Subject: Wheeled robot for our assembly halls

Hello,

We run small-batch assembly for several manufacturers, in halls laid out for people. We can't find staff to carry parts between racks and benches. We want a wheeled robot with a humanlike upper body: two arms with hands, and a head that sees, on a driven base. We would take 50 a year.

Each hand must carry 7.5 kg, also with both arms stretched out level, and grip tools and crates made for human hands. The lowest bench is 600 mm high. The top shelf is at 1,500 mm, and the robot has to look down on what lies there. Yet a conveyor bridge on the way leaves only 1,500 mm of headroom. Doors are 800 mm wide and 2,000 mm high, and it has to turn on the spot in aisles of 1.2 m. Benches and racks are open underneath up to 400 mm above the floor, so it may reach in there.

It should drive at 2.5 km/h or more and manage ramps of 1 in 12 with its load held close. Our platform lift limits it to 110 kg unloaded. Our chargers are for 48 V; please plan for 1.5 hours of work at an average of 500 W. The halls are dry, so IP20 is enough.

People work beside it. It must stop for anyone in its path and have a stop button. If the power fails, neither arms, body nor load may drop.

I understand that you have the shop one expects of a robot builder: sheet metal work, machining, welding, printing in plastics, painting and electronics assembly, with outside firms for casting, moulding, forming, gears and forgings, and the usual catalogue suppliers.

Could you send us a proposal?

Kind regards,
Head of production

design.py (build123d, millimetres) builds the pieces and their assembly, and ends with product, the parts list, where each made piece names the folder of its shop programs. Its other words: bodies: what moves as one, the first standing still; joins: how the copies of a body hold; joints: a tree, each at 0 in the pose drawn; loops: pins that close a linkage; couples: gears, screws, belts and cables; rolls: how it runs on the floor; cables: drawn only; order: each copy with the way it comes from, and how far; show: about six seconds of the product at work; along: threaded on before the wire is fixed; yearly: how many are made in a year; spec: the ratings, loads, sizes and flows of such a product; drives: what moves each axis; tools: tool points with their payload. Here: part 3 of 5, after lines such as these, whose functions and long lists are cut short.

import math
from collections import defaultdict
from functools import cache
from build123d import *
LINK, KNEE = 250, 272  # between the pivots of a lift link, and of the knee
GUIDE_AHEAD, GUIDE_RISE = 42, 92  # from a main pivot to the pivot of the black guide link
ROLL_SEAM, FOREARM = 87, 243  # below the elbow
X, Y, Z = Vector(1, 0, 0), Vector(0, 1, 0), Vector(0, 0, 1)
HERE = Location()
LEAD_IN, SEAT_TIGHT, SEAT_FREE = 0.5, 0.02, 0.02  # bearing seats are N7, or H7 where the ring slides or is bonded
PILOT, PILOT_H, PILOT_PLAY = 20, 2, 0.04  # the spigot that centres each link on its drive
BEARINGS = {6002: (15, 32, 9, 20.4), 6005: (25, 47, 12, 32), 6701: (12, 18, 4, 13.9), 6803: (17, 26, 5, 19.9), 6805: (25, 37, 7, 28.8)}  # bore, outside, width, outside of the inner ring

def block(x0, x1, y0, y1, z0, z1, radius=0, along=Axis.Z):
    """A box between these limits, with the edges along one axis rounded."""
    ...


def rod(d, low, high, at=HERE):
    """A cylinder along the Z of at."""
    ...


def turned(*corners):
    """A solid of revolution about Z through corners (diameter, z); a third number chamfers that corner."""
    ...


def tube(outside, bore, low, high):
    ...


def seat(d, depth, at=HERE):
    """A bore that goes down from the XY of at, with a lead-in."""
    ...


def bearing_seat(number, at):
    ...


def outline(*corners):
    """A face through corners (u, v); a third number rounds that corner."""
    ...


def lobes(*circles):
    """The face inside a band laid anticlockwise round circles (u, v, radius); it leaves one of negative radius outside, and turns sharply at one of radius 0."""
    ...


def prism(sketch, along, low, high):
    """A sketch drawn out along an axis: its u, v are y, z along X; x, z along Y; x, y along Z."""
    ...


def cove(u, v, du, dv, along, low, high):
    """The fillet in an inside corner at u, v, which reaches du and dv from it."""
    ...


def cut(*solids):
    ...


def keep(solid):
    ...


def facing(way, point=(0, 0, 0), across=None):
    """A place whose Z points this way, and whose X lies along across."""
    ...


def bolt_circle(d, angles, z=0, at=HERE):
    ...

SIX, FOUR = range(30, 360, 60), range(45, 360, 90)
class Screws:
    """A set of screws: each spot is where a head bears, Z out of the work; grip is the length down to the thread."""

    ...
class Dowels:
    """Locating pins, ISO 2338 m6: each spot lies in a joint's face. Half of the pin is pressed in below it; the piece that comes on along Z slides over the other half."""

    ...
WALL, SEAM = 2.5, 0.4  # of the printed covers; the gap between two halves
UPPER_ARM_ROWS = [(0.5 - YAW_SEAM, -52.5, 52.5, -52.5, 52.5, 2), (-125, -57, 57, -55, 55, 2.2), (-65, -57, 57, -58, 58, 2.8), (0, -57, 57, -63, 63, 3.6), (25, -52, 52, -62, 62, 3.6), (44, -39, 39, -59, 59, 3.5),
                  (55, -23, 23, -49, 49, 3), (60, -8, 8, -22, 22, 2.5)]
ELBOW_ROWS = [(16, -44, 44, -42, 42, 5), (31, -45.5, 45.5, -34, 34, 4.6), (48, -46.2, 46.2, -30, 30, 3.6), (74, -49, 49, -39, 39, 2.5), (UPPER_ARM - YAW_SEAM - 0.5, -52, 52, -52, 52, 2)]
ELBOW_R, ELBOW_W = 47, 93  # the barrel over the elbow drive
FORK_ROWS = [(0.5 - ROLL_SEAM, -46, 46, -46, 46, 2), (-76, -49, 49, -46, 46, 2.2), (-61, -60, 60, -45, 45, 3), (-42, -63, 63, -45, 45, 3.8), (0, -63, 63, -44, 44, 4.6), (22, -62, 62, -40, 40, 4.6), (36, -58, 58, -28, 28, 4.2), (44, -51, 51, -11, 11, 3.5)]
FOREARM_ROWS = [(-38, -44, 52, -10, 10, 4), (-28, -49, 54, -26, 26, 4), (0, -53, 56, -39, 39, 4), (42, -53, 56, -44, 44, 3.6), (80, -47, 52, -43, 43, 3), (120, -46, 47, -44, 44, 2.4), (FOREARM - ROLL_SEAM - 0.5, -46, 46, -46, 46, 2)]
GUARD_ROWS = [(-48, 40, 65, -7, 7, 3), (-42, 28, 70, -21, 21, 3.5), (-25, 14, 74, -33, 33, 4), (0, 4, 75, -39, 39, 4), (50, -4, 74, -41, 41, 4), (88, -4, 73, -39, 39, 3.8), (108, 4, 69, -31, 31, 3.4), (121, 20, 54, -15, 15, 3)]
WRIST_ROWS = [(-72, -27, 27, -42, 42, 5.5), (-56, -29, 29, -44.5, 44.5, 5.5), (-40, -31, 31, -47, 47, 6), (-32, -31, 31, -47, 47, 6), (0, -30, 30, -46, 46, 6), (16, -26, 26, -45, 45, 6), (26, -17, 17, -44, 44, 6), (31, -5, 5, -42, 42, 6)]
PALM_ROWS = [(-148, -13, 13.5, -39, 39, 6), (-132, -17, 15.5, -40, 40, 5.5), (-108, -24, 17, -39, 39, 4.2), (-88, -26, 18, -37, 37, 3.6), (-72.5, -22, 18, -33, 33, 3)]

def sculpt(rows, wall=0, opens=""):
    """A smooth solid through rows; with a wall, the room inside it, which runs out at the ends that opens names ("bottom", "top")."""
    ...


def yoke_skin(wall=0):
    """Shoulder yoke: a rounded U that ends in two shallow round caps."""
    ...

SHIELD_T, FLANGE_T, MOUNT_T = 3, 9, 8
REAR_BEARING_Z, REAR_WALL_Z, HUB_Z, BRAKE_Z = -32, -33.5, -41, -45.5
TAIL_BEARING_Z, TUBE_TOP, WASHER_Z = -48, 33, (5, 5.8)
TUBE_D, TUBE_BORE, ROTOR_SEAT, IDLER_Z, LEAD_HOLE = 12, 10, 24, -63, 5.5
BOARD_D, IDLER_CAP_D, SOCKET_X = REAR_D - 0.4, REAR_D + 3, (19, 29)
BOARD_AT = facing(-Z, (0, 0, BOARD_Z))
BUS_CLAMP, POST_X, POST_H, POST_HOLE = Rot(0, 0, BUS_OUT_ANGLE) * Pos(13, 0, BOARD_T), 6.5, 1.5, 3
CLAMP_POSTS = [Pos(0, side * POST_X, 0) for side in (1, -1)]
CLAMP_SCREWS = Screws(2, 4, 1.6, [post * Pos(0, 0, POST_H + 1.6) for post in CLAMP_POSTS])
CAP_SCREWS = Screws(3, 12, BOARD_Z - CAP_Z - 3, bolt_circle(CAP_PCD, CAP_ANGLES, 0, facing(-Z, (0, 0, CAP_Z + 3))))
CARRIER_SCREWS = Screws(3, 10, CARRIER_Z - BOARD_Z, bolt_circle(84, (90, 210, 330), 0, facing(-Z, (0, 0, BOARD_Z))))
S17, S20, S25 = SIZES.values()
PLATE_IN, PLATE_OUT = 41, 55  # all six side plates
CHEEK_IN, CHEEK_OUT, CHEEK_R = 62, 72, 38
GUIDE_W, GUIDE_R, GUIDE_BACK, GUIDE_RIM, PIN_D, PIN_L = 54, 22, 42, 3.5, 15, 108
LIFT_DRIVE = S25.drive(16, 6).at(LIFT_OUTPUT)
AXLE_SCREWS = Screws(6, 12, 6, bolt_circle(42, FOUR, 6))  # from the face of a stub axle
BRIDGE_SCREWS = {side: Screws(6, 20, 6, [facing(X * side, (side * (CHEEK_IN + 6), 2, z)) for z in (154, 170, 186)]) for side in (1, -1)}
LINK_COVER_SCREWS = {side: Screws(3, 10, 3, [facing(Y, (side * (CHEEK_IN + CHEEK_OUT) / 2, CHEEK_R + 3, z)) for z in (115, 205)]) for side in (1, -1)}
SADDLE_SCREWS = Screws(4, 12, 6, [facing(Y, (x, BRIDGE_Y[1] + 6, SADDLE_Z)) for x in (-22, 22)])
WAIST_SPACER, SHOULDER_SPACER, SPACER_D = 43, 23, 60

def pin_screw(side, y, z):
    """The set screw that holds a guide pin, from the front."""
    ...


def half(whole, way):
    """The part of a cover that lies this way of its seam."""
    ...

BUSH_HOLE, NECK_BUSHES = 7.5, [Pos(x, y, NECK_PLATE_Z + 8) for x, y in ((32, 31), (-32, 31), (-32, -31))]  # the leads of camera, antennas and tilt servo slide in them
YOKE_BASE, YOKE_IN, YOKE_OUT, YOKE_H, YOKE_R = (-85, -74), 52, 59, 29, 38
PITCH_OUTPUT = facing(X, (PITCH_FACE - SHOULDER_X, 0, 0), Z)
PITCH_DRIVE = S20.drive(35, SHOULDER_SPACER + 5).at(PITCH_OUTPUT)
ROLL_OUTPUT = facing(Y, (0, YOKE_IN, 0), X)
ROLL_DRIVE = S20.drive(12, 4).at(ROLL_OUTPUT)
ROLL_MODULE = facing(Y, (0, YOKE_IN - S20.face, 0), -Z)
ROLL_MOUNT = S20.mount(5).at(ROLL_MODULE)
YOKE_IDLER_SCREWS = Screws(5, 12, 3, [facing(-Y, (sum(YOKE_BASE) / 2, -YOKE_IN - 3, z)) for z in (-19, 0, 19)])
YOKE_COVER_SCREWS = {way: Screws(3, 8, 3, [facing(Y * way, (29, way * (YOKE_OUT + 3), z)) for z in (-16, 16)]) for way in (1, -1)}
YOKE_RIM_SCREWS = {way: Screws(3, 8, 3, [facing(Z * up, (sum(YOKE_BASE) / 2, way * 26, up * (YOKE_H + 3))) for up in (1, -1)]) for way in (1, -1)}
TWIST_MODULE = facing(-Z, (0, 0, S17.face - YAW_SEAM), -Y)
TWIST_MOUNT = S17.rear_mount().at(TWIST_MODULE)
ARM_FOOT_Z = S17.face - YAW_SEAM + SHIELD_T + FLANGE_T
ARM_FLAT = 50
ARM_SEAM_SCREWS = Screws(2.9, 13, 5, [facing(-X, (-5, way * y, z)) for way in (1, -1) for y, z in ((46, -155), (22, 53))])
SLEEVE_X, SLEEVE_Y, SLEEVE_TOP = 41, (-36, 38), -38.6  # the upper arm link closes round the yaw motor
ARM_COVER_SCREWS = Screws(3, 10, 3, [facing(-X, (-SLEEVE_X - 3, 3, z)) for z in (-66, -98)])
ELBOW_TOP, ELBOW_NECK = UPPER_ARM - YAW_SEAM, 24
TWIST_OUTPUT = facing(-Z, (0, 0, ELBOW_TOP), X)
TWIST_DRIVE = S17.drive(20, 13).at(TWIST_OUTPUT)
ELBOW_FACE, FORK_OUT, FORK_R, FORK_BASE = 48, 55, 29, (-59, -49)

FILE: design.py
ELBOW_MODULE = facing(X, (ELBOW_FACE - S17.face, 0, 0), Z)
ELBOW_OUTPUT = facing(X, (ELBOW_FACE, 0, 0), Z)
ELBOW_DRIVE = S17.drive(10, 3).at(ELBOW_OUTPUT)
ELBOW_COVER_SCREWS = {side: Screws(3, 10, 2.5, [facing(X * side, (side * 38.5, y, ELBOW_TOP - 8)) for y in (-21, 21)]) for side in (1, -1)}
FORK_IDLER_SCREWS = Screws(4, 12, 3.5, [facing(-X, (-50.5, y, sum(FORK_BASE) / 2)) for y in (-9, 9)])
FORK_COVER_SCREWS = {side: Screws(3, 8, 2, [facing(X * side, (side * (FORK_OUT + 2), y, 16)) for y in (-19, 19)]) for side in (1, -1)}
FORK_SEAM_SCREWS = Screws(2.9, 13, 5, [facing(-X, (-5, y, -62)) for y in (-38.5, 38.5)])
# The bought 52 mm actuator of forearm and wrist: z = 0 is the front of its case.
UNIT_D, UNIT_L, UNIT_FACE, UNIT_OUTPUT, UNIT_PILOT = 52, 52, 8, 36, 12
UNIT_REAR = facing(-Z, (0, 0, -UNIT_L))
FOREARM_OUTPUT = facing(Z, (0, 0, -67))
SIDE_IN, SIDE_OUT, FOREARM_TOP, BELT_SPAN = (-40, -33), (38, 46), (108, 116), 80
ROLL_UNIT, PITCH_UNIT, YAW_UNIT = facing(Z, (0, 0, FOREARM - 67 - UNIT_FACE), Y), facing(X, (SIDE_OUT[0], 0, BELT_SPAN)), facing(-Y, (0, -25, 0), -X)
GRILLE_Z, GRILLE_SLOTS = (47, 53), ((-20, 1, 26), (4, 27, 26), (-13, 1, 31.2), (4, 19, 31.2))
GRILLE_BUSH = Pos(-26, 18, GRILLE_Z[1])
SIDE_FACES, TOP_SPREAD = {1: SIDE_OUT[0], -1: SIDE_IN[1]}, 13
GRILLE_SCREWS = {side: Screws(3, 12, grip, [facing(X * side, (SIDE_FACES[side] + side * grip, y, sum(GRILLE_Z) / 2)) for y in (-8, 8)]) for side, grip in ((1, 4.5), (-1, 3.5))}
# Wrist and load bend the plates' top joint with 20 N m at rest; its four screws grip 47 N m, and two dowels in each plate take the play.
TOP_SCREWS = {side: Screws(4, 12, grip, [facing(X * side, (SIDE_FACES[side] + side * grip, way * TOP_SPREAD, sum(FOREARM_TOP) / 2)) for way in (1, -1)]) for side, grip in ((1, 4), (-1, 3))}
TOP_DOWELS = {side: Dowels(4, [facing(X * side, (x, y, sum(FOREARM_TOP) / 2)) for y in (-5, 5)]) for side, x in SIDE_FACES.items()}
FOREARM_SEAM_SCREWS = Screws(2.9, 13, 5, [facing(-X, (-5, way * 38, z)) for way in (1, -1) for z in (146, 60)])
FOREARM_COVER_SCREWS = Screws(3, 8, 2.5, [facing(-X, (SIDE_IN[0] - 2.5, 0, z)) for z in (35, 98)])
TOP_LUG = (29, 135)  # stands beside the roll actuator, for the outer cover: its inner face and its top
LUG_SCREWS = Screws(3, 8, 2.5, [facing(X, (SIDE_OUT[0] + 2.5, way * TOP_SPREAD, 130)) for way in (1, -1)])
GUARD_SCREW = Screws(3, 8, 2.5, [facing(X, (SIDE_OUT[1] + 2.5, 0, sum(FOREARM_TOP) / 2))])
GIMBAL_X = 31
TRUNNION = facing(X, (GIMBAL_X, 0, 0))
TRUNNION_SCREWS = Screws(3, 8, 3, bolt_circle(26, FOUR, 3))
# AT5, 24 to 32 teeth: the actuator's 9 N m give 11.5 at the wrist. Its current is limited to 18 N m there, which is 710 N of the 780 that eleven teeth of the belt bear.
MOTOR_PULLEY_D, WRIST_PULLEY_D, BELT_X, BELT_W = 37, 49.7, 49, 16
KEY, KEY_TOP, KEY_AT = (5, 14), 9, Pos(0, 0, BELT_X + BELT_W / 2 - GIMBAL_X)  # DIN 6885 for a 14 mm shaft
PULLEY_SET_SCREW = Screws(4, 8, 0, [facing(Y, (BELT_X + BELT_W / 2, KEY_TOP + 8, 0))], "Set screw")
# The belt is tensioned by a set screw that pushes the pitch actuator along its slots.
BELT_TRAVEL, PITCH_GRIP = 0.75, 6
TENSION_SCREW = Screws(4, 6, 0, [facing(-Z, (31, 0, BELT_SPAN - (UNIT_D - PILOT_PLAY) / 2 - 6))], "Set screw")
# The fuse of the thin cable through the wrist sits on two of the threads in the pitch actuator's back.
WRIST_FUSE, UNIT_HOLES = (22, 10, 12), 45 / math.sqrt(2)
WRIST_FUSE_AT = facing(-X, (SIDE_OUT[0] - UNIT_L, UNIT_HOLES / 2, BELT_SPAN), Z)
WRIST_FUSE_SCREWS = Screws(3, 8, 2.5, [Pos(side * UNIT_HOLES / 2, 0, 2.5) for side in (1, -1)])
HAND_IN, HAND_OUT, HAND_R, HAND_BASE = 33, 39, 24, (-72.5, -62)
HAND_IDLER_SCREWS = Screws(4, 10, 2.5, [facing(Y, (x, HAND_IN + 2.5, sum(HAND_BASE) / 2)) for x in (-7, 7)])
WRIST_COVER_SCREWS = {way: Screws(2.5, 8, 3, [facing(Y * way, (side * x, way * (HAND_OUT + 3), z)) for side in (1, -1) for x, z in ((8.5, 18.5), (14, -30))]) for way in (1, -1)}


def unit_mount(grip):
    """Five to six deep in the case; without a grip, the case's threads."""
    return Screws(3, 2 * int(grip / 2 + 3), grip, bolt_circle(45, FOUR, grip))


def unit_drive(length, grip):
    return Screws(3, length, grip, bolt_circle(26, FOUR, grip))


FOREARM_DRIVE = unit_drive(20, 14).at(FOREARM_OUTPUT)
PULLEY_DRIVE = unit_drive(16, 10).at(PITCH_UNIT * Pos(0, 0, UNIT_FACE))
HAND_DRIVE = unit_drive(8, 2.5).at(YAW_UNIT * Pos(0, 0, UNIT_FACE))


def pilot_bore(face, depth, d=PILOT):
    """Cuts the bore, with its lead-in, that fits over the spigot on this output face."""
    cut(seat(d, depth, face * Rot(180, 0, 0)))

def idler_bore(hub, through):
    """Open at both ends: the cheek centres itself on the bearing before its screws are tightened, and the ring is bonded where it comes to lie."""
    cut(seat(BEARINGS[6805][1] + SEAT_FREE, through, hub))


def yoke_cheek(way):
    add(prism(lobes((YOKE_BASE[0], -YOKE_H, 0), (-38, -YOKE_H - 10, -10), (0, 0, YOKE_R), (-38, YOKE_H + 10, -10), (YOKE_BASE[0], YOKE_H, 0)), Y, *sorted((way * YOKE_IN, way * YOKE_OUT))))
    YOKE_COVER_SCREWS[way].tapped(YOKE_OUT - YOKE_IN)


def make_shoulder_yoke():
    with BuildPart() as yoke:
        yoke_cheek(1)
        add([block(*YOKE_BASE, -YOKE_IN, YOKE_IN, -YOKE_H, YOKE_H), cove(YOKE_BASE[1], YOKE_IN, 8.5, -8.5, Z, -YOKE_H, YOKE_H)])
        pilot_bore(PITCH_OUTPUT * Pos(0, 0, SHOULDER_SPACER), 11)
        pilot_bore(ROLL_OUTPUT, 7)
        cut(block(-71, -48, YOKE_IN - 9, YOKE_OUT, -4, 4, 3.5, Axis.Y))  # cable way
        PITCH_DRIVE.clearance(6, 5)
        ROLL_DRIVE.clearance(3)
        S20.output_dowel().at(PITCH_OUTPUT * Pos(0, 0, SHOULDER_SPACER)).slipped(YOKE_BASE[1] - YOKE_BASE[0])
        S20.output_dowel().at(ROLL_OUTPUT).slipped(YOKE_OUT - YOKE_IN)
        for screws in (YOKE_IDLER_SCREWS, *YOKE_RIM_SCREWS.values()):
            screws.tapped()
    return yoke.part


def make_yoke_idler():
    with BuildPart() as cheek:
        yoke_cheek(-1)
        hub = ROLL_MODULE * Pos(0, 0, IDLER_Z)
        add(rod(48, -9, 0, hub))
        idler_bore(hub, 20)
        YOKE_IDLER_SCREWS.clearance(4)
    return cheek.part


def make_yoke_cover(way):
    with BuildPart() as cover:
        add(yoke_skin())
        cut(yoke_skin(WALL).cut(*YOKE_COVER_SCREWS[way].bosses(), *YOKE_RIM_SCREWS[way].bosses()))
        cut(block(-72, 70, -ARM_FLAT - 1.5, ARM_FLAT + 1.5, -70, 70, 6), block(-200, 200, -way * 100, way * SEAM / 2, -99, 99), rod(SPACER_D + 1, 0, 30, PITCH_OUTPUT))
        YOKE_COVER_SCREWS[way].clearance(12)
        YOKE_RIM_SCREWS[way].clearance(8)
    return cover.part


def make_upper_arm_link():
    """A ring for the roll gear, on a six-sided sleeve round the yaw motor; six screws go up into the sleeve's corners. The rated load at arm's length gives 125 MPa."""
    with BuildPart() as link:
        inside, (front, back) = YOKE_IN - S20.face + S20.ring, SLEEVE_Y
        add(prism(lobes((-30, -58, 0), (30, -58, 0), (38.5, SLEEVE_TOP, -8.5), (0, 0, 46), (-38.5, SLEEVE_TOP, -8.5)), Y, inside, inside + MOUNT_T))
        right = [(21, front, 4), (SLEEVE_X, -2, 4), (SLEEVE_X, 9, 4), (30, 35.5, 11), (30, back)]
        sleeve = prism(outline(*right, *[(-c[0], *c[1:]) for c in right[::-1]]), Z, ARM_FOOT_Z, SLEEVE_TOP)
        # Its top slopes away under the roll motor, and leaves the yaw drive's socket free.
        slope = outline((-50, -82), (-14, -82, 9), (-6, -58), (16, -48.5), (32, SLEEVE_TOP), (32, 0), (-50, 0))
        add(sleeve.cut(prism(slope, X, -50, 50), rod(S20.d + 2, -50, inside, facing(Y))))
        cut(rod(S20.spigot, 0, 40, ROLL_MODULE), seat(S20.spigot, 1, facing(-Y, (0, inside, 0))), seat(S17.barrel + 0.2, 95, facing(-Z, (0, 0, ARM_FOOT_Z))))
        cut(block(-14, 14, 20, 50, -102, -68, 8, Axis.Y))
        ROLL_MOUNT.clearance(3)
        S20.ring_dowel().at(ROLL_MODULE).slipped(MOUNT_T)
        TWIST_MOUNT.tapped()
        S17.ring_dowel(rear=True).at(TWIST_MODULE).slipped()
        ARM_COVER_SCREWS.tapped(9)
    return link.part


@cache
def upper_arm_cover():
    def flats(wall):
        sweep = lobes((-150, -55 - wall, 0), (0, 0, 55 + wall), (140, 90, 0), (-150, 90, 0))
        return [prism(sweep, Y, *sorted((way * (ARM_FLAT - wall), way * 80))) for way in (1, -1)]

    with BuildPart() as room:
        add(sculpt(UPPER_ARM_ROWS, WALL, "bottom"))
        cut(*flats(2), *ARM_SEAM_SCREWS.bosses(-16), *ARM_COVER_SCREWS.bosses())
    with BuildPart() as cover:
        add(sculpt(UPPER_ARM_ROWS))
        cut(*flats(0))
        cut(room.part)
        cut(rod(S20.output + 2, 20, 40, ROLL_MODULE), rod(51, -80, -60, ROLL_MODULE))
        ARM_SEAM_SCREWS.clearance(60)
        ARM_SEAM_SCREWS.tapped()
        ARM_COVER_SCREWS.clearance(40)
    return cover.part


def make_upper_arm_cover(side):
    return half(upper_arm_cover(), X * side)


def make_elbow_link():
    with BuildPart() as link:
        inside, under = ELBOW_FACE - S17.face + S17.ring, ELBOW_TOP - 13
        plate = lobes((0, 0, 42), (25, 46, -10), (15, ELBOW_TOP, 0), (-15, ELBOW_TOP, 0), (-25, 46, -10))
        add(prism(plate, X, inside, inside + MOUNT_T))
        add(prism(plate, X, ELBOW_NECK, inside).cut(rod(S17.d + 1.5, 0, 50, facing(X)), block(0, 50, -50, 50, -50, 33)))  # the neck is 18 deep, and sits on the gear like a saddle
        add(block(-36, 36, -28, 28, under, ELBOW_TOP, 3))
        cut(rod(S17.spigot, 0, 40, ELBOW_MODULE), seat(S17.spigot, 1, facing(-X, (inside, 0, 0))))
        pilot_bore(TWIST_OUTPUT, 13)
        S17.mount().at(ELBOW_MODULE).clearance()
        S17.ring_dowel().at(ELBOW_MODULE).slipped(MOUNT_T)
        TWIST_DRIVE.clearance()
        S17.output_dowel().at(TWIST_OUTPUT).slipped(13)
        for screws in ELBOW_COVER_SCREWS.values():
            screws.tapped()
    return link.part


@cache
def elbow_cover():
    def skin(wall):
        barrel = rod(2 * (ELBOW_R - wall), wall - ELBOW_W / 2, ELBOW_W / 2 - wall, facing(X, across=-Z))
        return sculpt(ELBOW_ROWS, wall, "top").fuse(barrel.fillet(5.5 - wall, barrel.edges().filter_by(GeomType.CIRCLE)))

    with BuildPart() as cover:
        add(skin(0))
        cut(skin(WALL).cut(*[boss for screws in ELBOW_COVER_SCREWS.values() for boss in screws.bosses()]))
        cut(rod(81, 20, 40, ELBOW_MODULE), rod(IDLER_CAP_D + 2, -70, -50, ELBOW_MODULE))
        for screws in ELBOW_COVER_SCREWS.values():
            screws.clearance(20)
    return cover.part


def make_elbow_cover(side):
    return half(elbow_cover(), X * side)


def fork_cheek(side):
    inside = ELBOW_FACE if side > 0 else ELBOW_FACE - S17.face + IDLER_Z
    add(prism(lobes((-16, FORK_BASE[0], 0), (16, FORK_BASE[0], 0), (0, 0, FORK_R)), X, *sorted((inside, side * FORK_OUT))))
    FORK_COVER_SCREWS[side].tapped(8)
    return inside


def make_elbow_fork():
    with BuildPart() as fork:
        fork_cheek(1)
        add(block(ELBOW_FACE - S17.face + IDLER_Z, ELBOW_FACE, -16, 16, *FORK_BASE))
        add([rod(32, 0, 8, FOREARM_OUTPUT), cove(ELBOW_FACE, FORK_BASE[1], -6.5, 6.5, Y, -16, 16)])
        pilot_bore(ELBOW_OUTPUT, 7)
        pilot_bore(FOREARM_OUTPUT, 18, UNIT_PILOT)
        cut(block(32, 60, -4, 4, FORK_BASE[1] - 7, -34, 3.5, Axis.X), block(0, 35.5, -3.5, 3.5, FORK_BASE[1] - 6, -38, 3.4), block(0, 16, -3.5, 3.5, *FORK_BASE, 3.4))  # cable way
        ELBOW_DRIVE.clearance(4)
        S17.output_dowel().at(ELBOW_OUTPUT).slipped(FORK_OUT - ELBOW_FACE)
        FOREARM_DRIVE.clearance(4)
        FORK_IDLER_SCREWS.tapped()
    return fork.part


def make_fork_liner():
    """Lines the bore in the elbow fork's base, and carries the cable round its bend on a saddle."""
    with BuildPart() as liner:
        low, bend = FOREARM_OUTPUT.position.Z + PILOT_H + 0.5, 11
        add([rod(UNIT_PILOT - 0.3, low, FORK_BASE[1]), block(0, 12, -3.35, 3.35, *FORK_BASE)])
        cut(rod(9, low, FORK_BASE[1]), block(0, 12, -2.4, 2.4, low, FORK_BASE[1]).cut(rod(2 * bend, -5, 5, facing(Y, (bend + 2.3, 0, -65.3)))))
    return liner.part


def make_edge_grommet(hole, bore, length, split=False):
    """Lines a hole where a cable turns or slides."""
    with BuildPart() as grommet:
        add(turned((bore, -length), (hole, -length, 0.4), (hole, 0), (hole + 3, 0), (hole + 3, 0.8), (bore, 0.8, 0.5)))
        if split:
            cut(block(-0.15, 0.15, 0, hole, -length, 1))
    return grommet.part


def make_elbow_idler():
    with BuildPart() as cheek:
        idler_bore(facing(X, (fork_cheek(-1), 0, 0)), 20)
        FORK_IDLER_SCREWS.clearance(5)
    return cheek.part


@cache
def fork_cover():
    with BuildPart() as cover:
        add(sculpt(FORK_ROWS))
        cut(sculpt(FORK_ROWS, WALL, "bottom").cut(*FORK_SEAM_SCREWS.bosses(-16), *FORK_COVER_SCREWS[1].bosses(), *FORK_COVER_SCREWS[-1].bosses()))
        cut(block(-47.5, 47.5, -70, 70, -53, 70, 4, Axis.Y))
        FORK_SEAM_SCREWS.clearance(60)
        FORK_SEAM_SCREWS.tapped()
        for screws in FORK_COVER_SCREWS.values():
            screws.clearance(12)
    return cover.part


def make_fork_cover(side):
    return half(fork_cover(), X * side)


def make_actuator_case():
    with BuildPart() as case:
        add(turned((0, -12), (30.1, -12), (30.1, 0), (UNIT_D - PILOT_PLAY, 0, 0.6), (UNIT_D - PILOT_PLAY, -UNIT_L, 0.6), (19.5, -UNIT_L), (19.5, -UNIT_L - 1), (17.01, -UNIT_L - 1), (17.01, -UNIT_L - 6.5, 0.5), (0, -UNIT_L - 6.5)))
        add(block(24, 31.5, -6, 6, -UNIT_L + 0.6, 7 - UNIT_L))  # its two sockets
        for place in (HERE, UNIT_REAR):
            unit_mount(0).at(place).tapped()
    return case.part


def make_actuator_output():
    with BuildPart() as output:
        top = UNIT_FACE + PILOT_H
        add(turned((0, -11.9), (30, -11.9), (30, 0.1), (UNIT_OUTPUT, 0.1), (UNIT_OUTPUT, UNIT_FACE, 0.5), (UNIT_PILOT - PILOT_PLAY, UNIT_FACE), (UNIT_PILOT - PILOT_PLAY, top, 0.4), (9, top), (9, 2), (0, 2)))
        unit_drive(6, 0).at(Pos(0, 0, UNIT_FACE)).tapped()
    return output.part


def make_wrist_fuse():
    with BuildPart() as holder:
        length, width, height = WRIST_FUSE
        add(block(-length / 2, length / 2, -width / 2, width / 2, 0, height, 1.5))
        add(block(-UNIT_HOLES / 2 - 3.5, UNIT_HOLES / 2 + 3.5, -3.5, 3.5, 0, WRIST_FUSE_SCREWS.grip, 3))
        WRIST_FUSE_SCREWS.clearance()
    return holder.part


def make_forearm_plate(side):
    with BuildPart() as plate:
        faces = SIDE_OUT if side > 0 else SIDE_IN
        ears = [(way * TOP_SPREAD, sum(FOREARM_TOP) / 2, 5) for way in (1, -1)]
        add(prism(lobes((0, 0, 18), (0, BELT_SPAN, 28), *ears, (0, BELT_SPAN, 28)) if side > 0 else lobes((0, 0, 18), *ears), X, *faces))
        hub = facing(-X * side, (faces[side < 0], 0, 0))
        cut(bearing_seat(6803, hub), rod(23.5, -10, 0, hub))
        GRILLE_SCREWS[side].clearance(4)
        TOP_SCREWS[side].clearance(4)
        TOP_DOWELS[side].slipped(faces[1] - faces[0])
        if side > 0:
            cut(block(SIDE_OUT[0] + PITCH_GRIP, 50, -40, 40, BELT_SPAN - 24, BELT_SPAN + 24))
            GUARD_SCREW.tapped(faces[1] - faces[0])
            for place, d in ((PITCH_UNIT, UNIT_OUTPUT + 0.6), *[(spot, 3.4) for spot in unit_mount(0).at(PITCH_UNIT).spots]):
                cut(prism(lobes(*[(place.position.Y, place.position.Z + way * BELT_TRAVEL, d / 2) for way in (-1, 1)]), X, *faces))
        else:
            cut(block(*faces, -7, 7, 60, 90, 6, Axis.X))
            FOREARM_COVER_SCREWS.tapped(7)
    return plate.part


def make_forearm_top():
    with BuildPart() as top:
        add(prism(outline((SIDE_IN[1], -18), (-20, -25, 10), (20, -25, 10), (SIDE_OUT[0], -18), (SIDE_OUT[0], 18), (20, 25, 10), (-20, 25, 10), (SIDE_IN[1], 18)), Z, *FOREARM_TOP))
        add(block(TOP_LUG[0], SIDE_OUT[0], -18, 18, FOREARM_TOP[1], TOP_LUG[1]))
        cut(seat(20, 8, Pos(0, 0, FOREARM_TOP[1])))
        LUG_SCREWS.tapped(SIDE_OUT[0] - TOP_LUG[0])
        unit_mount(4.5).at(ROLL_UNIT * UNIT_REAR).clearance(4)
        for side in (1, -1):
            TOP_SCREWS[side].tapped()
            TOP_DOWELS[side].pressed()
    return top.part


def make_forearm_grille():
    """The slotted black frame over the wrist."""
    with BuildPart() as grille:
        add(prism(outline((SIDE_IN[1], -32, 8), (0, -40, 60), (SIDE_OUT[0], -34, 8), (SIDE_OUT[0], 34, 8), (0, 40, 60), (SIDE_IN[1], 32, 8)), Z, *GRILLE_Z))
        cut(block(-19, 25, -24, 24, *GRILLE_Z, 5), *[block(x0, x1, way * y, way * (y + 3.3), *GRILLE_Z, 1.6) for way in (1, -1) for x0, x1, y in GRILLE_SLOTS])
        cut(rod(TENSION_SCREW.d, -6, 2, TENSION_SCREW.spots[0]), rod(BUSH_HOLE, -6, 0, GRILLE_BUSH))
        for screws in GRILLE_SCREWS.values():
            screws.tapped()
    return grille.part


@cache
def forearm_cover():
    with BuildPart() as room:
        add([sculpt(FOREARM_ROWS, WALL, "top"), sculpt(GUARD_ROWS, WALL)])
        cut(*FOREARM_SEAM_SCREWS.bosses(-16), *FOREARM_COVER_SCREWS.bosses(), *LUG_SCREWS.bosses(), *GUARD_SCREW.bosses())
    with BuildPart() as cover:
        add([sculpt(FOREARM_ROWS), sculpt(GUARD_ROWS)])
        cut(room.part)
        cut(prism(outline((-46.5, -99), (56, -99), (56, -28), (48, -8), (48, 42, 30), (-39, 42, 26), (-46.5, 12)), Y, -70, 70))
        FOREARM_SEAM_SCREWS.clearance(60)
        FOREARM_SEAM_SCREWS.tapped()
        for screws in (FOREARM_COVER_SCREWS, LUG_SCREWS, GUARD_SCREW):
            screws.clearance(25)
    return cover.part


def make_forearm_cover(side):
    return half(forearm_cover(), X * side)


def make_gimbal():
    with BuildPart() as gimbal:
        add(block(-GIMBAL_X, GIMBAL_X, -31, 19, -29, 29, 13, Axis.Y))
        cut(seat(UNIT_D, 44, facing(Y, (0, 19, 0))), rod(UNIT_OUTPUT + 1, 0, 10, YAW_UNIT))
        cut(*[rod(10, -6, 0, facing(X * side, (side * GIMBAL_X, 0, 0))) for side in (1, -1)])
        unit_mount(3).at(YAW_UNIT).clearance(3)
        TRUNNION_SCREWS.at(TRUNNION).tapped(8.5)
    return gimbal.part


def make_drive_trunnion():
    with BuildPart() as trunnion:  # k5 for 6803
        shoulder, end = SIDE_OUT[0] - GIMBAL_X, BELT_X + BELT_W + 0.5 - GIMBAL_X
        add(turned((0, -4), (9.97, -4, 0.5), (9.97, 0), (32, 0, 0.3), (32, 3, 0.3), (19.5, 3), (19.5, shoulder), (17.01, shoulder), (17.01, BELT_X - 1.5 - GIMBAL_X, 0.5), (13.98, BELT_X - 1.5 - GIMBAL_X), (13.98, end, 0.5), (0, end)))
        cut(key_shape(0.02).moved(KEY_AT))
        TRUNNION_SCREWS.clearance()
    return trunnion.part


def key_shape(under=0):
    width, length = KEY
    return prism(lobes(*[(0, way * (length - width) / 2, (width - under) / 2) for way in (-1, 1)]), X, KEY_TOP - width, KEY_TOP)


def make_key():
    with BuildPart() as key:
        add(key_shape())
    return key.part


def make_idler_trunnion():
    with BuildPart() as trunnion:  # bonded into the gimbal, and shut in by its bearing; k5 for 6803
        add(turned((0, -4.5), (9.96, -4.5, 0.4), (9.96, 0), (19.5, 0), (19.5, 2), (17.01, 2), (17.01, 7.5, 0.5), (0, 7.5)))
    return trunnion.part


def make_pulley(on_motor):
    """Z is the axis, with z = 0 at the outer face of the forearm plate. The two flanges lie on opposite sides, so the belt slides on and off."""
    with BuildPart() as pulley:  # without its teeth
        low = BELT_X - SIDE_OUT[1] - 0.5
        high, d = low + BELT_W + 1, MOTOR_PULLEY_D if on_motor else WRIST_PULLEY_D
        if on_motor:
            add(turned((32, high + 1), (32, 10), (UNIT_PILOT, 10), (UNIT_PILOT, 0), (35, 0), (35, low - 1), (d, low), (d, high), (d + 5, high), (d + 5, high + 1)))
            unit_drive(16, 10).clearance()
        else:
            add(turned((14, high), (14, low - 1, 0.4), (d + 5, low - 1), (d + 5, low), (d, low), (d, high, 0.5)))
            cut(block(0, KEY_TOP + 0.3, -KEY[0] / 2 - 0.02, KEY[0] / 2 + 0.02, 0, high), rod(4, 0, d, facing(X, (0, 0, (low + high) / 2))))
    return pulley.part


def make_belt():
    with BuildPart() as belt:
        add(prism(lobes((0, 0, WRIST_PULLEY_D / 2 + 2), (0, BELT_SPAN, MOTOR_PULLEY_D / 2 + 2)), X, BELT_X, BELT_X + BELT_W))
        cut(prism(lobes((0, 0, WRIST_PULLEY_D / 2), (0, BELT_SPAN, MOTOR_PULLEY_D / 2)), X, 0, 99))
    return belt.part


def hand_cheek(way):
    add(prism(lobes((-14, HAND_BASE[0], 0), (14, HAND_BASE[0], 0), (0, 0, HAND_R)), Y, *sorted((way * HAND_IN, way * HAND_OUT))))
    WRIST_COVER_SCREWS[way].tapped(HAND_OUT - HAND_IN)


def make_hand_fork():
    with BuildPart() as fork:
        hand_cheek(-1)
        add([block(-14, 14, -HAND_IN, HAND_IN, *HAND_BASE), cove(-HAND_IN, HAND_BASE[1], 6.5, 6.5, X, -14, 14)])
        pilot_bore(YAW_UNIT * Pos(0, 0, UNIT_FACE), 6, UNIT_PILOT)
        cut(block(-1, 7, -HAND_OUT, -20, HAND_BASE[1], -36, 3.5, Axis.Y), block(-1, 7, -30, -20, HAND_BASE[0], -50, 3.5))  # cable way
        HAND_DRIVE.clearance(4)
        PALM_SCREWS.clearance(3)
        HAND_IDLER_SCREWS.tapped()
    return fork.part


def make_hand_idler():
    with BuildPart() as cheek:
        hand_cheek(1)
        hub = YAW_UNIT * Pos(0, 0, -UNIT_L - 1)
        add(rod(34, -6, 0, hub))
        cut(bearing_seat(6803, hub), rod(23.5, -20, 0, hub))
        HAND_IDLER_SCREWS.clearance(4)
    return cheek.part


def make_wrist_cover():
    """The half at +Y; the other is the same, turned round."""
    with BuildPart() as cover:
        add(sculpt(WRIST_ROWS))
        cut(sculpt(WRIST_ROWS, 2, "bottom").cut(*WRIST_COVER_SCREWS[1].bosses()))
        cut(block(-40, 40, -32.5, 32.5, -59, 60, 16, Axis.X), block(-40, 40, -60, SEAM / 2, -99, 60))
        WRIST_COVER_SCREWS[1].clearance(8)
    return cover.part


# ---------------------------------------------------------------- hands
# A finger hangs down Z from its knuckle, which turns about Y, and closes toward -X. The left thumb is at -Y, the right one at +Y.
KNUCKLE_X, KNUCKLE_Z, FINGER_PITCH, PHALANX, FINGERTIP = -4, -157.5, 18.5, 36, 44
FINGER_W, FINGER_SLOT, FINGER_R, FINGER_TAPER = 16, 10.8, 8, 0.5
LINK_ROOT, LINK_TIP = (4.8, -4.3), (-4.5, -4)  # x, z of the crossed link's pins, from knuckle and middle joint, with the finger straight
FINGER_LINK = math.dist(LINK_ROOT, (LINK_TIP[0], LINK_TIP[1] - PHALANX))
KNUCKLES = [Pos(KNUCKLE_X, k * FINGER_PITCH, KNUCKLE_Z) * Rot(3 * k, 0, 0) for k in (-1.5, -0.5, 0.5, 1.5)]
PALM_SPLIT, PALM_BAND, PALM_CORE, THUMB_LEAD = -1, -83, 37, -16
BACK_EDGE = [(30, PALM_BAND), (PALM_SPLIT, PALM_BAND, 7), (PALM_SPLIT, -119, 9), (-9, -127, 6), (-9, -160), (30, -160)]  # x, z: toward the fingers the white back wraps round the palm's sides
PALM_SCREWS = Screws(2.9, 16, 8, [Pos(x, y, HAND_BASE[0] + 8) for x in (-8, 8) for y in (-13, 13)])
BACK_SCREWS = Screws(2.2, 13, 6, [facing(-X, (PALM_SPLIT - 6, y, -105)) for y in (-31, 31)])
HAND_DRIVER_SCREWS = Screws(2.2, 6.5, 2, [facing(X, (PALM_SPLIT + 2, y, -105)) for y in (-9, 9)])
# The drive is a worm gear motor: a 12 mm brushless motor, a 10 mm planetary gear of 64:1, and a worm of module 0.5 and 5.5 across on a wheel of 24 teeth, 4 wide. The motor lies on the worm's axis, behind the joint.
# At an efficiency of 0.38, 0.7 N m at the joint ask 0.08 of the planetary gear, and 1.2 ask 0.13; it bears 0.1, and 0.15 for a moment. The motor then gives 1.7 and 2.8 mN m, at 0.4 and 0.6 A.
# The worm's lead of 5.2 degrees locks itself, so the motor works only while the grip closes, and the grip stays without power.
WORM_OFFSET, WORM_Y = 8.75, -0.7
WORM_AXIS, WORM_CASE, GEARHEAD, FINGER_MOTOR = Pos(WORM_OFFSET, WORM_Y, 0), (8.2, -5.5, 7), (10, 7, 24), (12, 24, 42)  # diameter, from, to
DRIVE_FOOT = (-3.5, WORM_OFFSET, WORM_Y - 4.5, WORM_Y + 4.5, 9.5, 23.5)  # solid steel beside the planetary gear; it takes both screws
FINGER_DRIVE_SCREWS = Screws(2, 6, 2, [facing(-X, (DRIVE_FOOT[0] - 2, WORM_Y, z)) for z in (13.5, 20)])
CLEVIS_SLOT, CLEVIS_BASE, CLEVIS_END, CLEVIS_TONGUE = 11.5, 14, 23, 6
ROOT_CLEVIS = facing(X, across=Y)  # at the thumb's root, it turns about Z
THUMB_JOINT = Pos(-40, 0, -50) * Rot(0, 28, 0)  # from the thumb's root
THUMB_DRIVE = Rot(0, 0, 180) * Rot(0, -8, 0)  # at the thumb's joint, with its worm at the back
THUMB_ROWS = [(9.5, -11, 10, -9.5, 9.5, 3), (24, -14, 12.5, -11.5, 11.5, 2.6), (40, -14, 14, -13.5, 13.5, 2.2), (50, -12, 12, -12.5, 12.5, 2), (56, -5, 5, -6, 6, 2)]
TIP_ROWS = [(-FINGERTIP, -4, 0, -2.5, 2.5, 2), (3 - FINGERTIP, -6.5, 2.5, -5.5, 5.5, 2.3), (12 - FINGERTIP, -7.5, 5, -7, 7, 2.6), (-20, -7, 7, -7.5, 7.5, 3), (-9.5, -6.5, 7.5, -7.5, 7.5, 3.5)]
THUMB_TIP_ROWS = [(-35, -3, 2, -3, 3, 2), (-32, -6, 4.5, -6.5, 6.5, 2.3), (-22, -7.5, 7.5, -8.5, 8.5, 2.6), (-CLEVIS_BASE, -8, 8.3, -8.6, 8.6, 3.3)]
# Rubber pads are bonded on all that grips. At a friction of 1, four fingers wrapped round a thing hold 155 N, and their tips against the thumb 58.
PAD_T, FINGER_PAD, TIP_PAD, PALM_PAD = 2, (12, 15, 2), (29, 11, 5), (22, 48, 6)  # length, width, corner
PHALANX_PAD_AT = Rot(0, -math.degrees(math.asin(FINGER_TAPER / PHALANX)), 0) * facing(-X, (-FINGER_R, 0, -17.2), Z)
TIP_PAD_AT, PALM_PAD_AT = facing(-X, (-5.2, 0, -27.5), Z), Pos(-18.6, 0, -122) * Rot(0, -16, 0) * facing(-X, across=Z)
THUMB_PAD_AT, THUMB_TIP_PAD_AT = facing(X, (11.6, 0, 33)), Pos(4.6, 0, -24.5) * Rot(0, 11, 0) * facing(X)


def thumb_root(side):
    return Pos(-24, -25 * side, -92)


def swing_drive(side):
    """The drive that swings the thumb lies slantwise in the palm, with its axis upright."""
    along = X.rotate(Axis.Z, 62 * side)
    return thumb_root(side) * facing(along, across=along.cross(Z) * side)


def make_finger_drive():
    with BuildPart() as case:
        add(prism(lobes((0, 0, 7.6), (WORM_OFFSET, -4, 0), (WORM_OFFSET, DRIVE_FOOT[4], 0), (DRIVE_FOOT[0], DRIVE_FOOT[4], 0)), Y, -3.8, 3))
        add([rod(*stage, WORM_AXIS) for stage in (WORM_CASE, GEARHEAD, FINGER_MOTOR)])
        add(block(*DRIVE_FOOT))
        add(rod(2, 0, 5.2, facing(Y, (LINK_ROOT[0], 0, LINK_ROOT[1]))))
        cut(rod(6.06, -4, 4, facing(Y)))
        FINGER_DRIVE_SCREWS.tapped()
    return case.part


def make_finger_hub():
    """The hub of the worm wheel."""
    with BuildPart() as hub:
        add(tube(6, 2.98, -3.8, 3).moved(facing(Y)))
    return hub.part


def drive_pocket(at):
    """The foot lies in a channel, which takes the torque with its floor."""
    x0, x1, y0, y1, z0, z1 = DRIVE_FOOT
    d, _, end = FINGER_MOTOR
    cut(block(x0, x1, y0 - 0.2, y1 + 0.2, 0, z1 + 0.3).moved(at), rod(d + 0.4, -8, end + 0.5, at * WORM_AXIS), block(-8, x1, -6.2, 6.2, -8, z0 + 0.2).moved(at))
    FINGER_DRIVE_SCREWS.at(at).clearance(30)


def make_pad(length, width, corner):
    with BuildPart() as rubber:
        add(block(-length / 2, length / 2, -width / 2, width / 2, 0, PAD_T, corner))
    return rubber.part


def pad_seat(size, at):
    length, width, corner = size
    cut(block(-length / 2 - 0.3, length / 2 + 0.3, -width / 2 - 0.3, width / 2 + 0.3, 0, 6, corner + 0.3).moved(at))


def make_phalanx():
    with BuildPart() as link:
        add(prism(lobes((0, 0, FINGER_R), (0, -PHALANX, FINGER_R - FINGER_TAPER)), Y, -FINGER_W / 2, FINGER_W / 2))
        slot = -FINGER_SLOT / 2, FINGER_SLOT / 2
        cut(block(-5.5, 12, *slot, -60, 20), block(-12, 0, *slot, -11, 20, 3.1, Axis.X), block(-12, 0, *slot, -60, 12.5 - PHALANX, 3.1, Axis.X))
        cut(rod(2.98, -9, 9, facing(Y)), rod(2.48, -9, 9, facing(Y, (0, 0, -PHALANX))))
    return link.part


def make_fingertip():
    with BuildPart() as tip:
        add(sculpt(TIP_ROWS))
        cut(block(-20, TIP_PAD[0] / 2 + 0.5, -10, 10, 0, 5).moved(TIP_PAD_AT))
        add(prism(lobes((0, 0, 5), (*LINK_TIP, 3.1), (-4.5, -11, 0), (5, -11, 0)), Y, -FINGER_SLOT / 2 + 0.3, 3))
        cut(rod(2.8, -9, 9, facing(Y)), rod(2.45, -9, 9, facing(Y, (LINK_TIP[0], 0, LINK_TIP[1]))))
    return tip.part

def make_finger_link():
    with BuildPart() as link:
        necks = [(4.2, -4.1, -3), (FINGER_LINK - 4.2, -4.1, -3)]  # they pass the pins of knuckle and middle joint
        add(prism(lobes((0, 0, 2.4), *necks, (FINGER_LINK, 0, 2.7), *[(u, -v, r) for u, v, r in necks[::-1]]), Z, 0, 1.5))
        cut(rod(2.1, 0, 2), rod(2.6, 0, 2, Pos(FINGER_LINK, 0, 0)))
    return link.part


def clevis_body(play=0):
    """Cheeks and tongue, before the slot is cut."""
    side = lobes((0, 0, FINGER_R + play), (-4 - play, -CLEVIS_END - play, 0), (4 + play, -CLEVIS_END - play, 0))
    steps = [block(-20, 20, way * (CLEVIS_TONGUE / 2 + play), way * 20, -30, -CLEVIS_BASE) for way in (1, -1)]
    return prism(side, Y, -FINGER_W / 2 - play, FINGER_W / 2 + play).cut(*steps)


def make_thumb_clevis():
    """Takes the drive's torque from the knurled pin in metal, and spreads it into the printed thumb or tip by a bonded tongue."""
    with BuildPart() as clevis:
        add(clevis_body())
        cut(block(-12, 12, -FINGER_SLOT / 2, FINGER_SLOT / 2, -CLEVIS_SLOT, 20, 3.1, Axis.X), rod(2.98, -9, 9, facing(Y)))
    return clevis.part


def make_thumb():
    with BuildPart() as thumb:
        add(sculpt(THUMB_ROWS).moved(THUMB_JOINT))
        boot = [(0, -7), (18, -7), (24, -3), (26, 2), (26, 5), (24, 7), (27, 10), (27, 12.5), (24, 14.5), (29, 16.5), (29, 19), (26, 21), (0, 21)]
        add(turned(*boot).moved(facing(-X)))
        cut(clevis_body(0.1).moved(ROOT_CLEVIS), block(-8.5, 9, -15, 15, -FINGER_W / 2 - 0.1, FINGER_W / 2 + 0.1), rod(29, -FINGER_SLOT / 2, FINGER_SLOT / 2), rod(3, -17, 0, facing(X, (0, 0, THUMB_LEAD))))
        drive_pocket(THUMB_JOINT * THUMB_DRIVE)
        cut(block(WORM_OFFSET, 20, WORM_Y - 4.5, WORM_Y + 4.5, 0, 21, 2, Axis.X).moved(THUMB_JOINT * THUMB_DRIVE))  # the gear shows at the back of the joint
        pad_seat(FINGER_PAD, THUMB_JOINT * THUMB_PAD_AT)
    return thumb.part


def make_thumb_tip():
    with BuildPart() as tip:
        add(sculpt(THUMB_TIP_ROWS))
        cut(clevis_body(0.1), block(-10, 10, -8, 14, 0, 5).moved(THUMB_TIP_PAD_AT))
    return tip.part


def back_zone(gap=0):
    """What belongs to the back of the hand."""
    return prism(outline(*BACK_EDGE), Y, -50, 50).moved(Pos(0, 0, -gap)).cut(block(-20, PALM_SPLIT, -PALM_CORE - gap / 2, PALM_CORE + gap / 2, -170, PALM_BAND))


def make_palm(side):
    with BuildPart() as palm:
        add(sculpt(PALM_ROWS))
        add(block(-0.8, 6.8, -28.8, -21.2, HAND_BASE[0] - 3, HAND_BASE[1] + 0.5, 3.5))  # this spout lines the cable's hole in the fork
        cut(back_zone(), rod(7, -99, HAND_BASE[0] - 4, Pos(3, -25, 0)), seat(5, 20, Pos(3, -25, HAND_BASE[1] + 0.5)), rod(3, 0, 30, thumb_root(side) * facing(X, (0, 0, THUMB_LEAD))))
        cut(rod(24, -18, 15, thumb_root(side)), block(-40, 16, -7 * side, -40 * side, -26, 16, 5, Axis.X).moved(thumb_root(side)))  # room for the thumb
        cut(*[block(-30, -5, 37 * side, 45 * side, z, z + 1.6) for z in range(-118, -99, 3)])  # ribs on the heel of the hand
        for at in (*KNUCKLES, swing_drive(side)):
            drive_pocket(at)
        pad_seat(PALM_PAD, PALM_PAD_AT)
        PALM_SCREWS.tapped()
        HAND_DRIVER_SCREWS.tapped()
        BACK_SCREWS.clearance(20)
    return palm.part


def make_hand_back():
    with BuildPart() as back:
        add(sculpt(PALM_ROWS))
        cut(sculpt(PALM_ROWS, 2).cut(*[rod(6.5, -40, -6, spot) for spot in BACK_SCREWS.spots]))
        keep(back_zone(SEAM))
        cut(block(-10, KNUCKLE_X + WORM_OFFSET + GEARHEAD[0] / 2 + 0.5, -34.5, 34.5, -160, -144, 3))
        BACK_SCREWS.tapped()
    return back.part


def make_hand_driver():
    with BuildPart() as driver:
        add(block(PALM_SPLIT, PALM_SPLIT + 7, -27, 27, -110, -100, 1, Axis.X))
        HAND_DRIVER_SCREWS.clearance(6)
    return driver.part


# ---------------------------------------------------------------- putting it together
PLACES, BODIES = defaultdict(list), defaultdict(list, base=[])
JOINS, JOINTS, LOOPS, COUPLES, DRIVES, TOOLS, CABLES, ORDER, MODULES = ([] for _ in range(9))
FASTENERS, FINGERS = {}, ("index", "middle finger", "ring finger", "little finger")


def numbers(vector):
    return [round(v, 4) for v in vector]


def turn(frame, way):
    return (frame * Pos(way)).position - frame.position


class Bench:
    """Fits pieces to one body, in that body's own frame, and keeps the order of the steps."""

    def __init__(self, body, frame, steps):
        self.body, self.frame, self.steps = body, frame, steps

    def on(self, body=None, at=HERE):
        return Bench(body or self.body, self.frame * at, self.steps)

    def aside(self):
        return Bench(self.body, self.frame, [])

    def copy(self, piece, at=HERE):
        PLACES[piece].append(self.frame * at)
        BODIES[self.body].append(f"{piece}-{len(PLACES[piece])}")
        return BODIES[self.body][-1]

    def way_in(self, way, travel):
        """One straight move, or a list of moves from the place outward."""
        if isinstance(way, list):
            return {"path": [numbers(turn(self.frame, move)) for move in way]}
        return {"from": numbers(turn(self.frame, Vector(way).normalized())), "travel": travel}

    def step(self, copies, way, travel):
        self.steps.append({"put": copies, **(self.way_in(way, travel) if self.steps else {})})

    def put(self, piece, way=Z, travel=60, at=HERE, press=None, glue=None):
        copy = self.copy(piece, at)
        self.step([copy], way, travel)
        JOINS.extend([copy, other, how] for other, how in ((press, "press"), (glue, "glue")) if other)
        return copy

    def bring(self, group, way, travel=None):
        """Fits what was built aside."""
        name = f"{group.body} with {group.steps[0].get('group') or group.steps[0]['put'][0]}"
        self.steps.append({"group": name, "steps": group.steps})
        self.step(["@" + name], way, travel)

    def screw(self, *sets, sunk=10):
        for screws in sets:
            FASTENERS[screws.name] = screws
            ways = defaultdict(list)
            for spot in screws.spots:
                ways[tuple(numbers(spot.z_axis.direction))].append(self.copy(screws.name, spot))
            for way, copies in ways.items():
                self.step(copies, way, screws.length + sunk)

    def dowel(self, dowels, into):
        FASTENERS[dowels.name] = dowels
        for spot in dowels.spots:
            self.put(dowels.name, spot.z_axis.direction, dowels.length, spot * Pos(0, 0, -dowels.length / 2), press=into)

    def rings(self, number, at, way, inner_body):
        rings = [self.copy(f"Bearing {number} outer", at), self.on(inner_body).copy(f"Bearing {number} inner", at)]
        self.step(rings, way, 45)
        return rings

    def bearing(self, number, at, way, housing, inner_body):
        """Presses a bearing into its housing; gives the inner ring, to be joined to its shaft."""
        outer, inner = self.rings(number, at, way, inner_body)
        JOINS.append([outer, housing, "press"])
        return inner

    def bearing_on(self, number, at, way, shaft, inner_body):
        """Presses a bearing on to its shaft, by the inner ring; gives the outer ring."""
        outer, inner = self.rings(number, at, way, inner_body)
        JOINS.append([inner, shaft, "press"])
        return outer

    def hinge(self, name, moves, axis, at=(0, 0, 0), limits=None, pose=0):
        JOINTS.append({"name": name, "type": "hinge", "on": self.body, "moves": moves, "at": self.point(at), "axis": numbers(turn(self.frame, axis))})
        if limits:
            JOINTS[-1]["range"] = [limit - pose for limit in limits]

    def point(self, at):
        return numbers((self.frame * Pos(at)).position)

    def route(self, *points):
        return [(self.body, (self.frame * Pos(p)).position) for p in points]


def drive(joint, by, rated, peak, speed, brake=True):
    DRIVES.append({"joint": joint, "by": by, "rated": rated, "peak": peak, "speed": speed, "brake": brake})


def module(bench, at, size, joint, output, speed, idler=False, rear=False):
    """Builds a joint module aside. bench holds the case; output is a bench on the driven body, at the output's face. Those in the arm, with an idler or mounted by the rear, hand the bus on."""
    case, n, spinning = bench.on(at=at).aside(), size.number, joint + " rotor"
    rotor, out = case.on(spinning), Bench(output.body, output.frame * Pos(0, 0, -size.face), case.steps)
    housing = case.put(f"Motor housing {n}")
    case.put("Lead grommet", Z, 40, size.lead, press=housing)
    stator = case.put(f"Stator {n}", glue=housing)
    spindle = rotor.aside()
    shaft = spindle.put("Rotor shaft")
    magnets = spindle.put(f"Rotor {n}", glue=shaft)
    JOINS.append([spindle.on(case.body).bearing_on(6803, Pos(0, 0, REAR_BEARING_Z), -Z, shaft, spinning), housing, "glue"])
    spindle.on(case.body).bearing_on(6803, HERE, Z, shaft, spinning)
    case.bring(spindle, Z, 70)
    front = case.aside()
    front.put("Shaft seal", press=front.put(f"Bearing shield {n}"))
    front.put("Wave washer", -Z, 20)
    case.bring(front, Z, 40)
    reducer = Bench(out.body, out.frame, [])
    gear = [case.copy(f"Gear ring {n}"), out.copy(f"Gear output {n}"), rotor.copy(f"Wave generator {n}")]
    reducer.step(gear[:2], Z, 0)
    reducer.dowel(size.output_dowel().at(Pos(0, 0, size.face)), gear[1])  # over an anvil in the wave generator's room
    reducer.step(gear[2:], -Z, 30)
    pipe = reducer.put("Cable tube", -Z, 50, glue=gear[1])
    case.bring(reducer, Z, 90)
    case.screw(size.holding_screws())
    case.dowel(size.ring_dowel(rear), housing if rear else gear[0])
    brake = [case.copy(f"Brake magnet {size.brake}"), rotor.copy(f"Brake disc {size.brake}")]
    case.step(brake, -Z, 40)
    case.screw(size.brake_screws())
    if size.carrier:
        case.put("Board carrier", -Z, 20)
        case.screw(CARRIER_SCREWS)
    tail = rotor.aside()
    hub = tail.put("Encoder hub")
    JOINS.append([tail.bearing(6701, Pos(0, 0, TAIL_BEARING_Z), -Z, hub, out.body), pipe, "glue"])
    tail.put("Motor encoder ring", -Z, 20, glue=hub)
    case.bring(tail, -Z, 30)
    out.put("Output encoder ring", -Z, 30, glue=pipe)
    driver = case.aside()
    board = driver.put("Driver board", at=BOARD_AT)
    JOINS.append([driver.put("Bus socket", -Z, 20), board, "solder"])
    if idler or rear:
        clamp = driver.on(at=BOARD_AT * BUS_CLAMP)
        JOINS.extend([clamp.put("Clamp post", Z, 10, post), board, "solder"] for post in CLAMP_POSTS)
        clamp.put("Bus clamp", Z, 10)
        clamp.screw(CLAMP_SCREWS)
    case.bring(driver, -Z, 20)
    if idler:  # the bearing is pressed on while the cap lies on an anvil
        lid = case.aside()
        cap = lid.put("Idler cap")
        case.idler_ring = lid.on(output.body).bearing_on(6805, Pos(0, 0, IDLER_Z - BEARINGS[6805][2]), -Z, cap, case.body)
        case.bring(lid, -Z, 20)
    else:
        cap = case.put("Module cap", -Z, 20)
    case.screw(CAP_SCREWS)
    if not idler:
        case.put("Cap grommet", -Z, 20, press=cap)
    JOINS.extend([part, shaft, "glue"] for part in (gear[2], brake[1], hub))
    case.hinge(spinning, spinning, Z)
    COUPLES.append({"follows": spinning, "drive": joint, "ratio": size.ratio + 1, "between": [gear[2], gear[1]], "unit": True})
    drive(joint, [stator, magnets], size.rated, size.peak, speed)
    case.size = size
    MODULES.append(case)
    return case


def stub_axle(bench, plate, side, z, link, link_frame):
    """Bearing and stub axle in a side plate; the axle belongs to the link."""
    inner = bench.bearing(6005, facing(X * side, (side * (PLATE_OUT - 12), 0, z)), X * side, plate, link)
    place = Pos(bench.point((0, 0, z))) * Location((0, 0, 0), link_frame.orientation)
    way = turn(bench.frame, X * side)
    Bench(link, HERE, bench.steps).put("Stub axle", way, 40, facing(way, place.position + way * CHEEK_IN, turn(link_frame, Z)), press=inner)


def guide_link(bench, root):
    """A guide link with its four bearings, built aside; it joins the knee to the body root."""
    link = bench.aside()
    body = link.put("Guide link")
    for z, owner in ((0, root), (LINK, "knee")):
        link.bearing(6002, facing(X, (GUIDE_W / 2 - 9, 0, z)), X, body, owner)
        link.on(owner).put("Guide sleeve", -X, 60, facing(X, (0, 0, z)))
        link.bearing(6002, facing(-X, (9 - GUIDE_W / 2, 0, z)), -X, body, owner)
    return link


def guide_spacer(bench, plate, side, z):
    bench.put("Guide spacer", -X * side, 20, facing(X * side, (side * GUIDE_W / 2, -GUIDE_AHEAD, z)), glue=plate)


def guide_pin(bench, z):
    """Pin and set screws that hang a guide link between two side plates."""
    bench.put("Guide pin", X, 130, facing(X, (0, -GUIDE_AHEAD, z)))
    bench.screw(*[pin_screw(side, -GUIDE_AHEAD, z) for side in (1, -1)])


def lift_link(link):
    link.put("Drive cheek", [X * 30, Z * 200])
    link.screw(LIFT_DRIVE, AXLE_SCREWS.at(facing(X, (CHEEK_IN, 0, LINK), Z)))
    link.put("Link bridge", Y, 80)
    link.screw(BRIDGE_SCREWS[1])
    link.put("Cable saddle", Y, 30)
    link.screw(SADDLE_SCREWS)
    link.put("Idler cheek", [-X * 30, Z * 200])
    link.screw(BRIDGE_SCREWS[-1], *[AXLE_SCREWS.at(facing(-X, (-CHEEK_IN, 0, z), Z)) for z in (0, LINK)])


def cover_link(link):
    for side, name in ((1, "drive"), (-1, "idler")):
        link.put(f"Link cover {name} side", [X * side * 100, Z * 200])
        link.screw(LINK_COVER_SCREWS[side])


def panel_part(bench, piece, at, wall):
    bench.put(piece, at.z_axis.direction, 70, at)
    bench.put("Panel nut", -at.z_axis.direction, 50, at * Pos(0, 0, -wall))
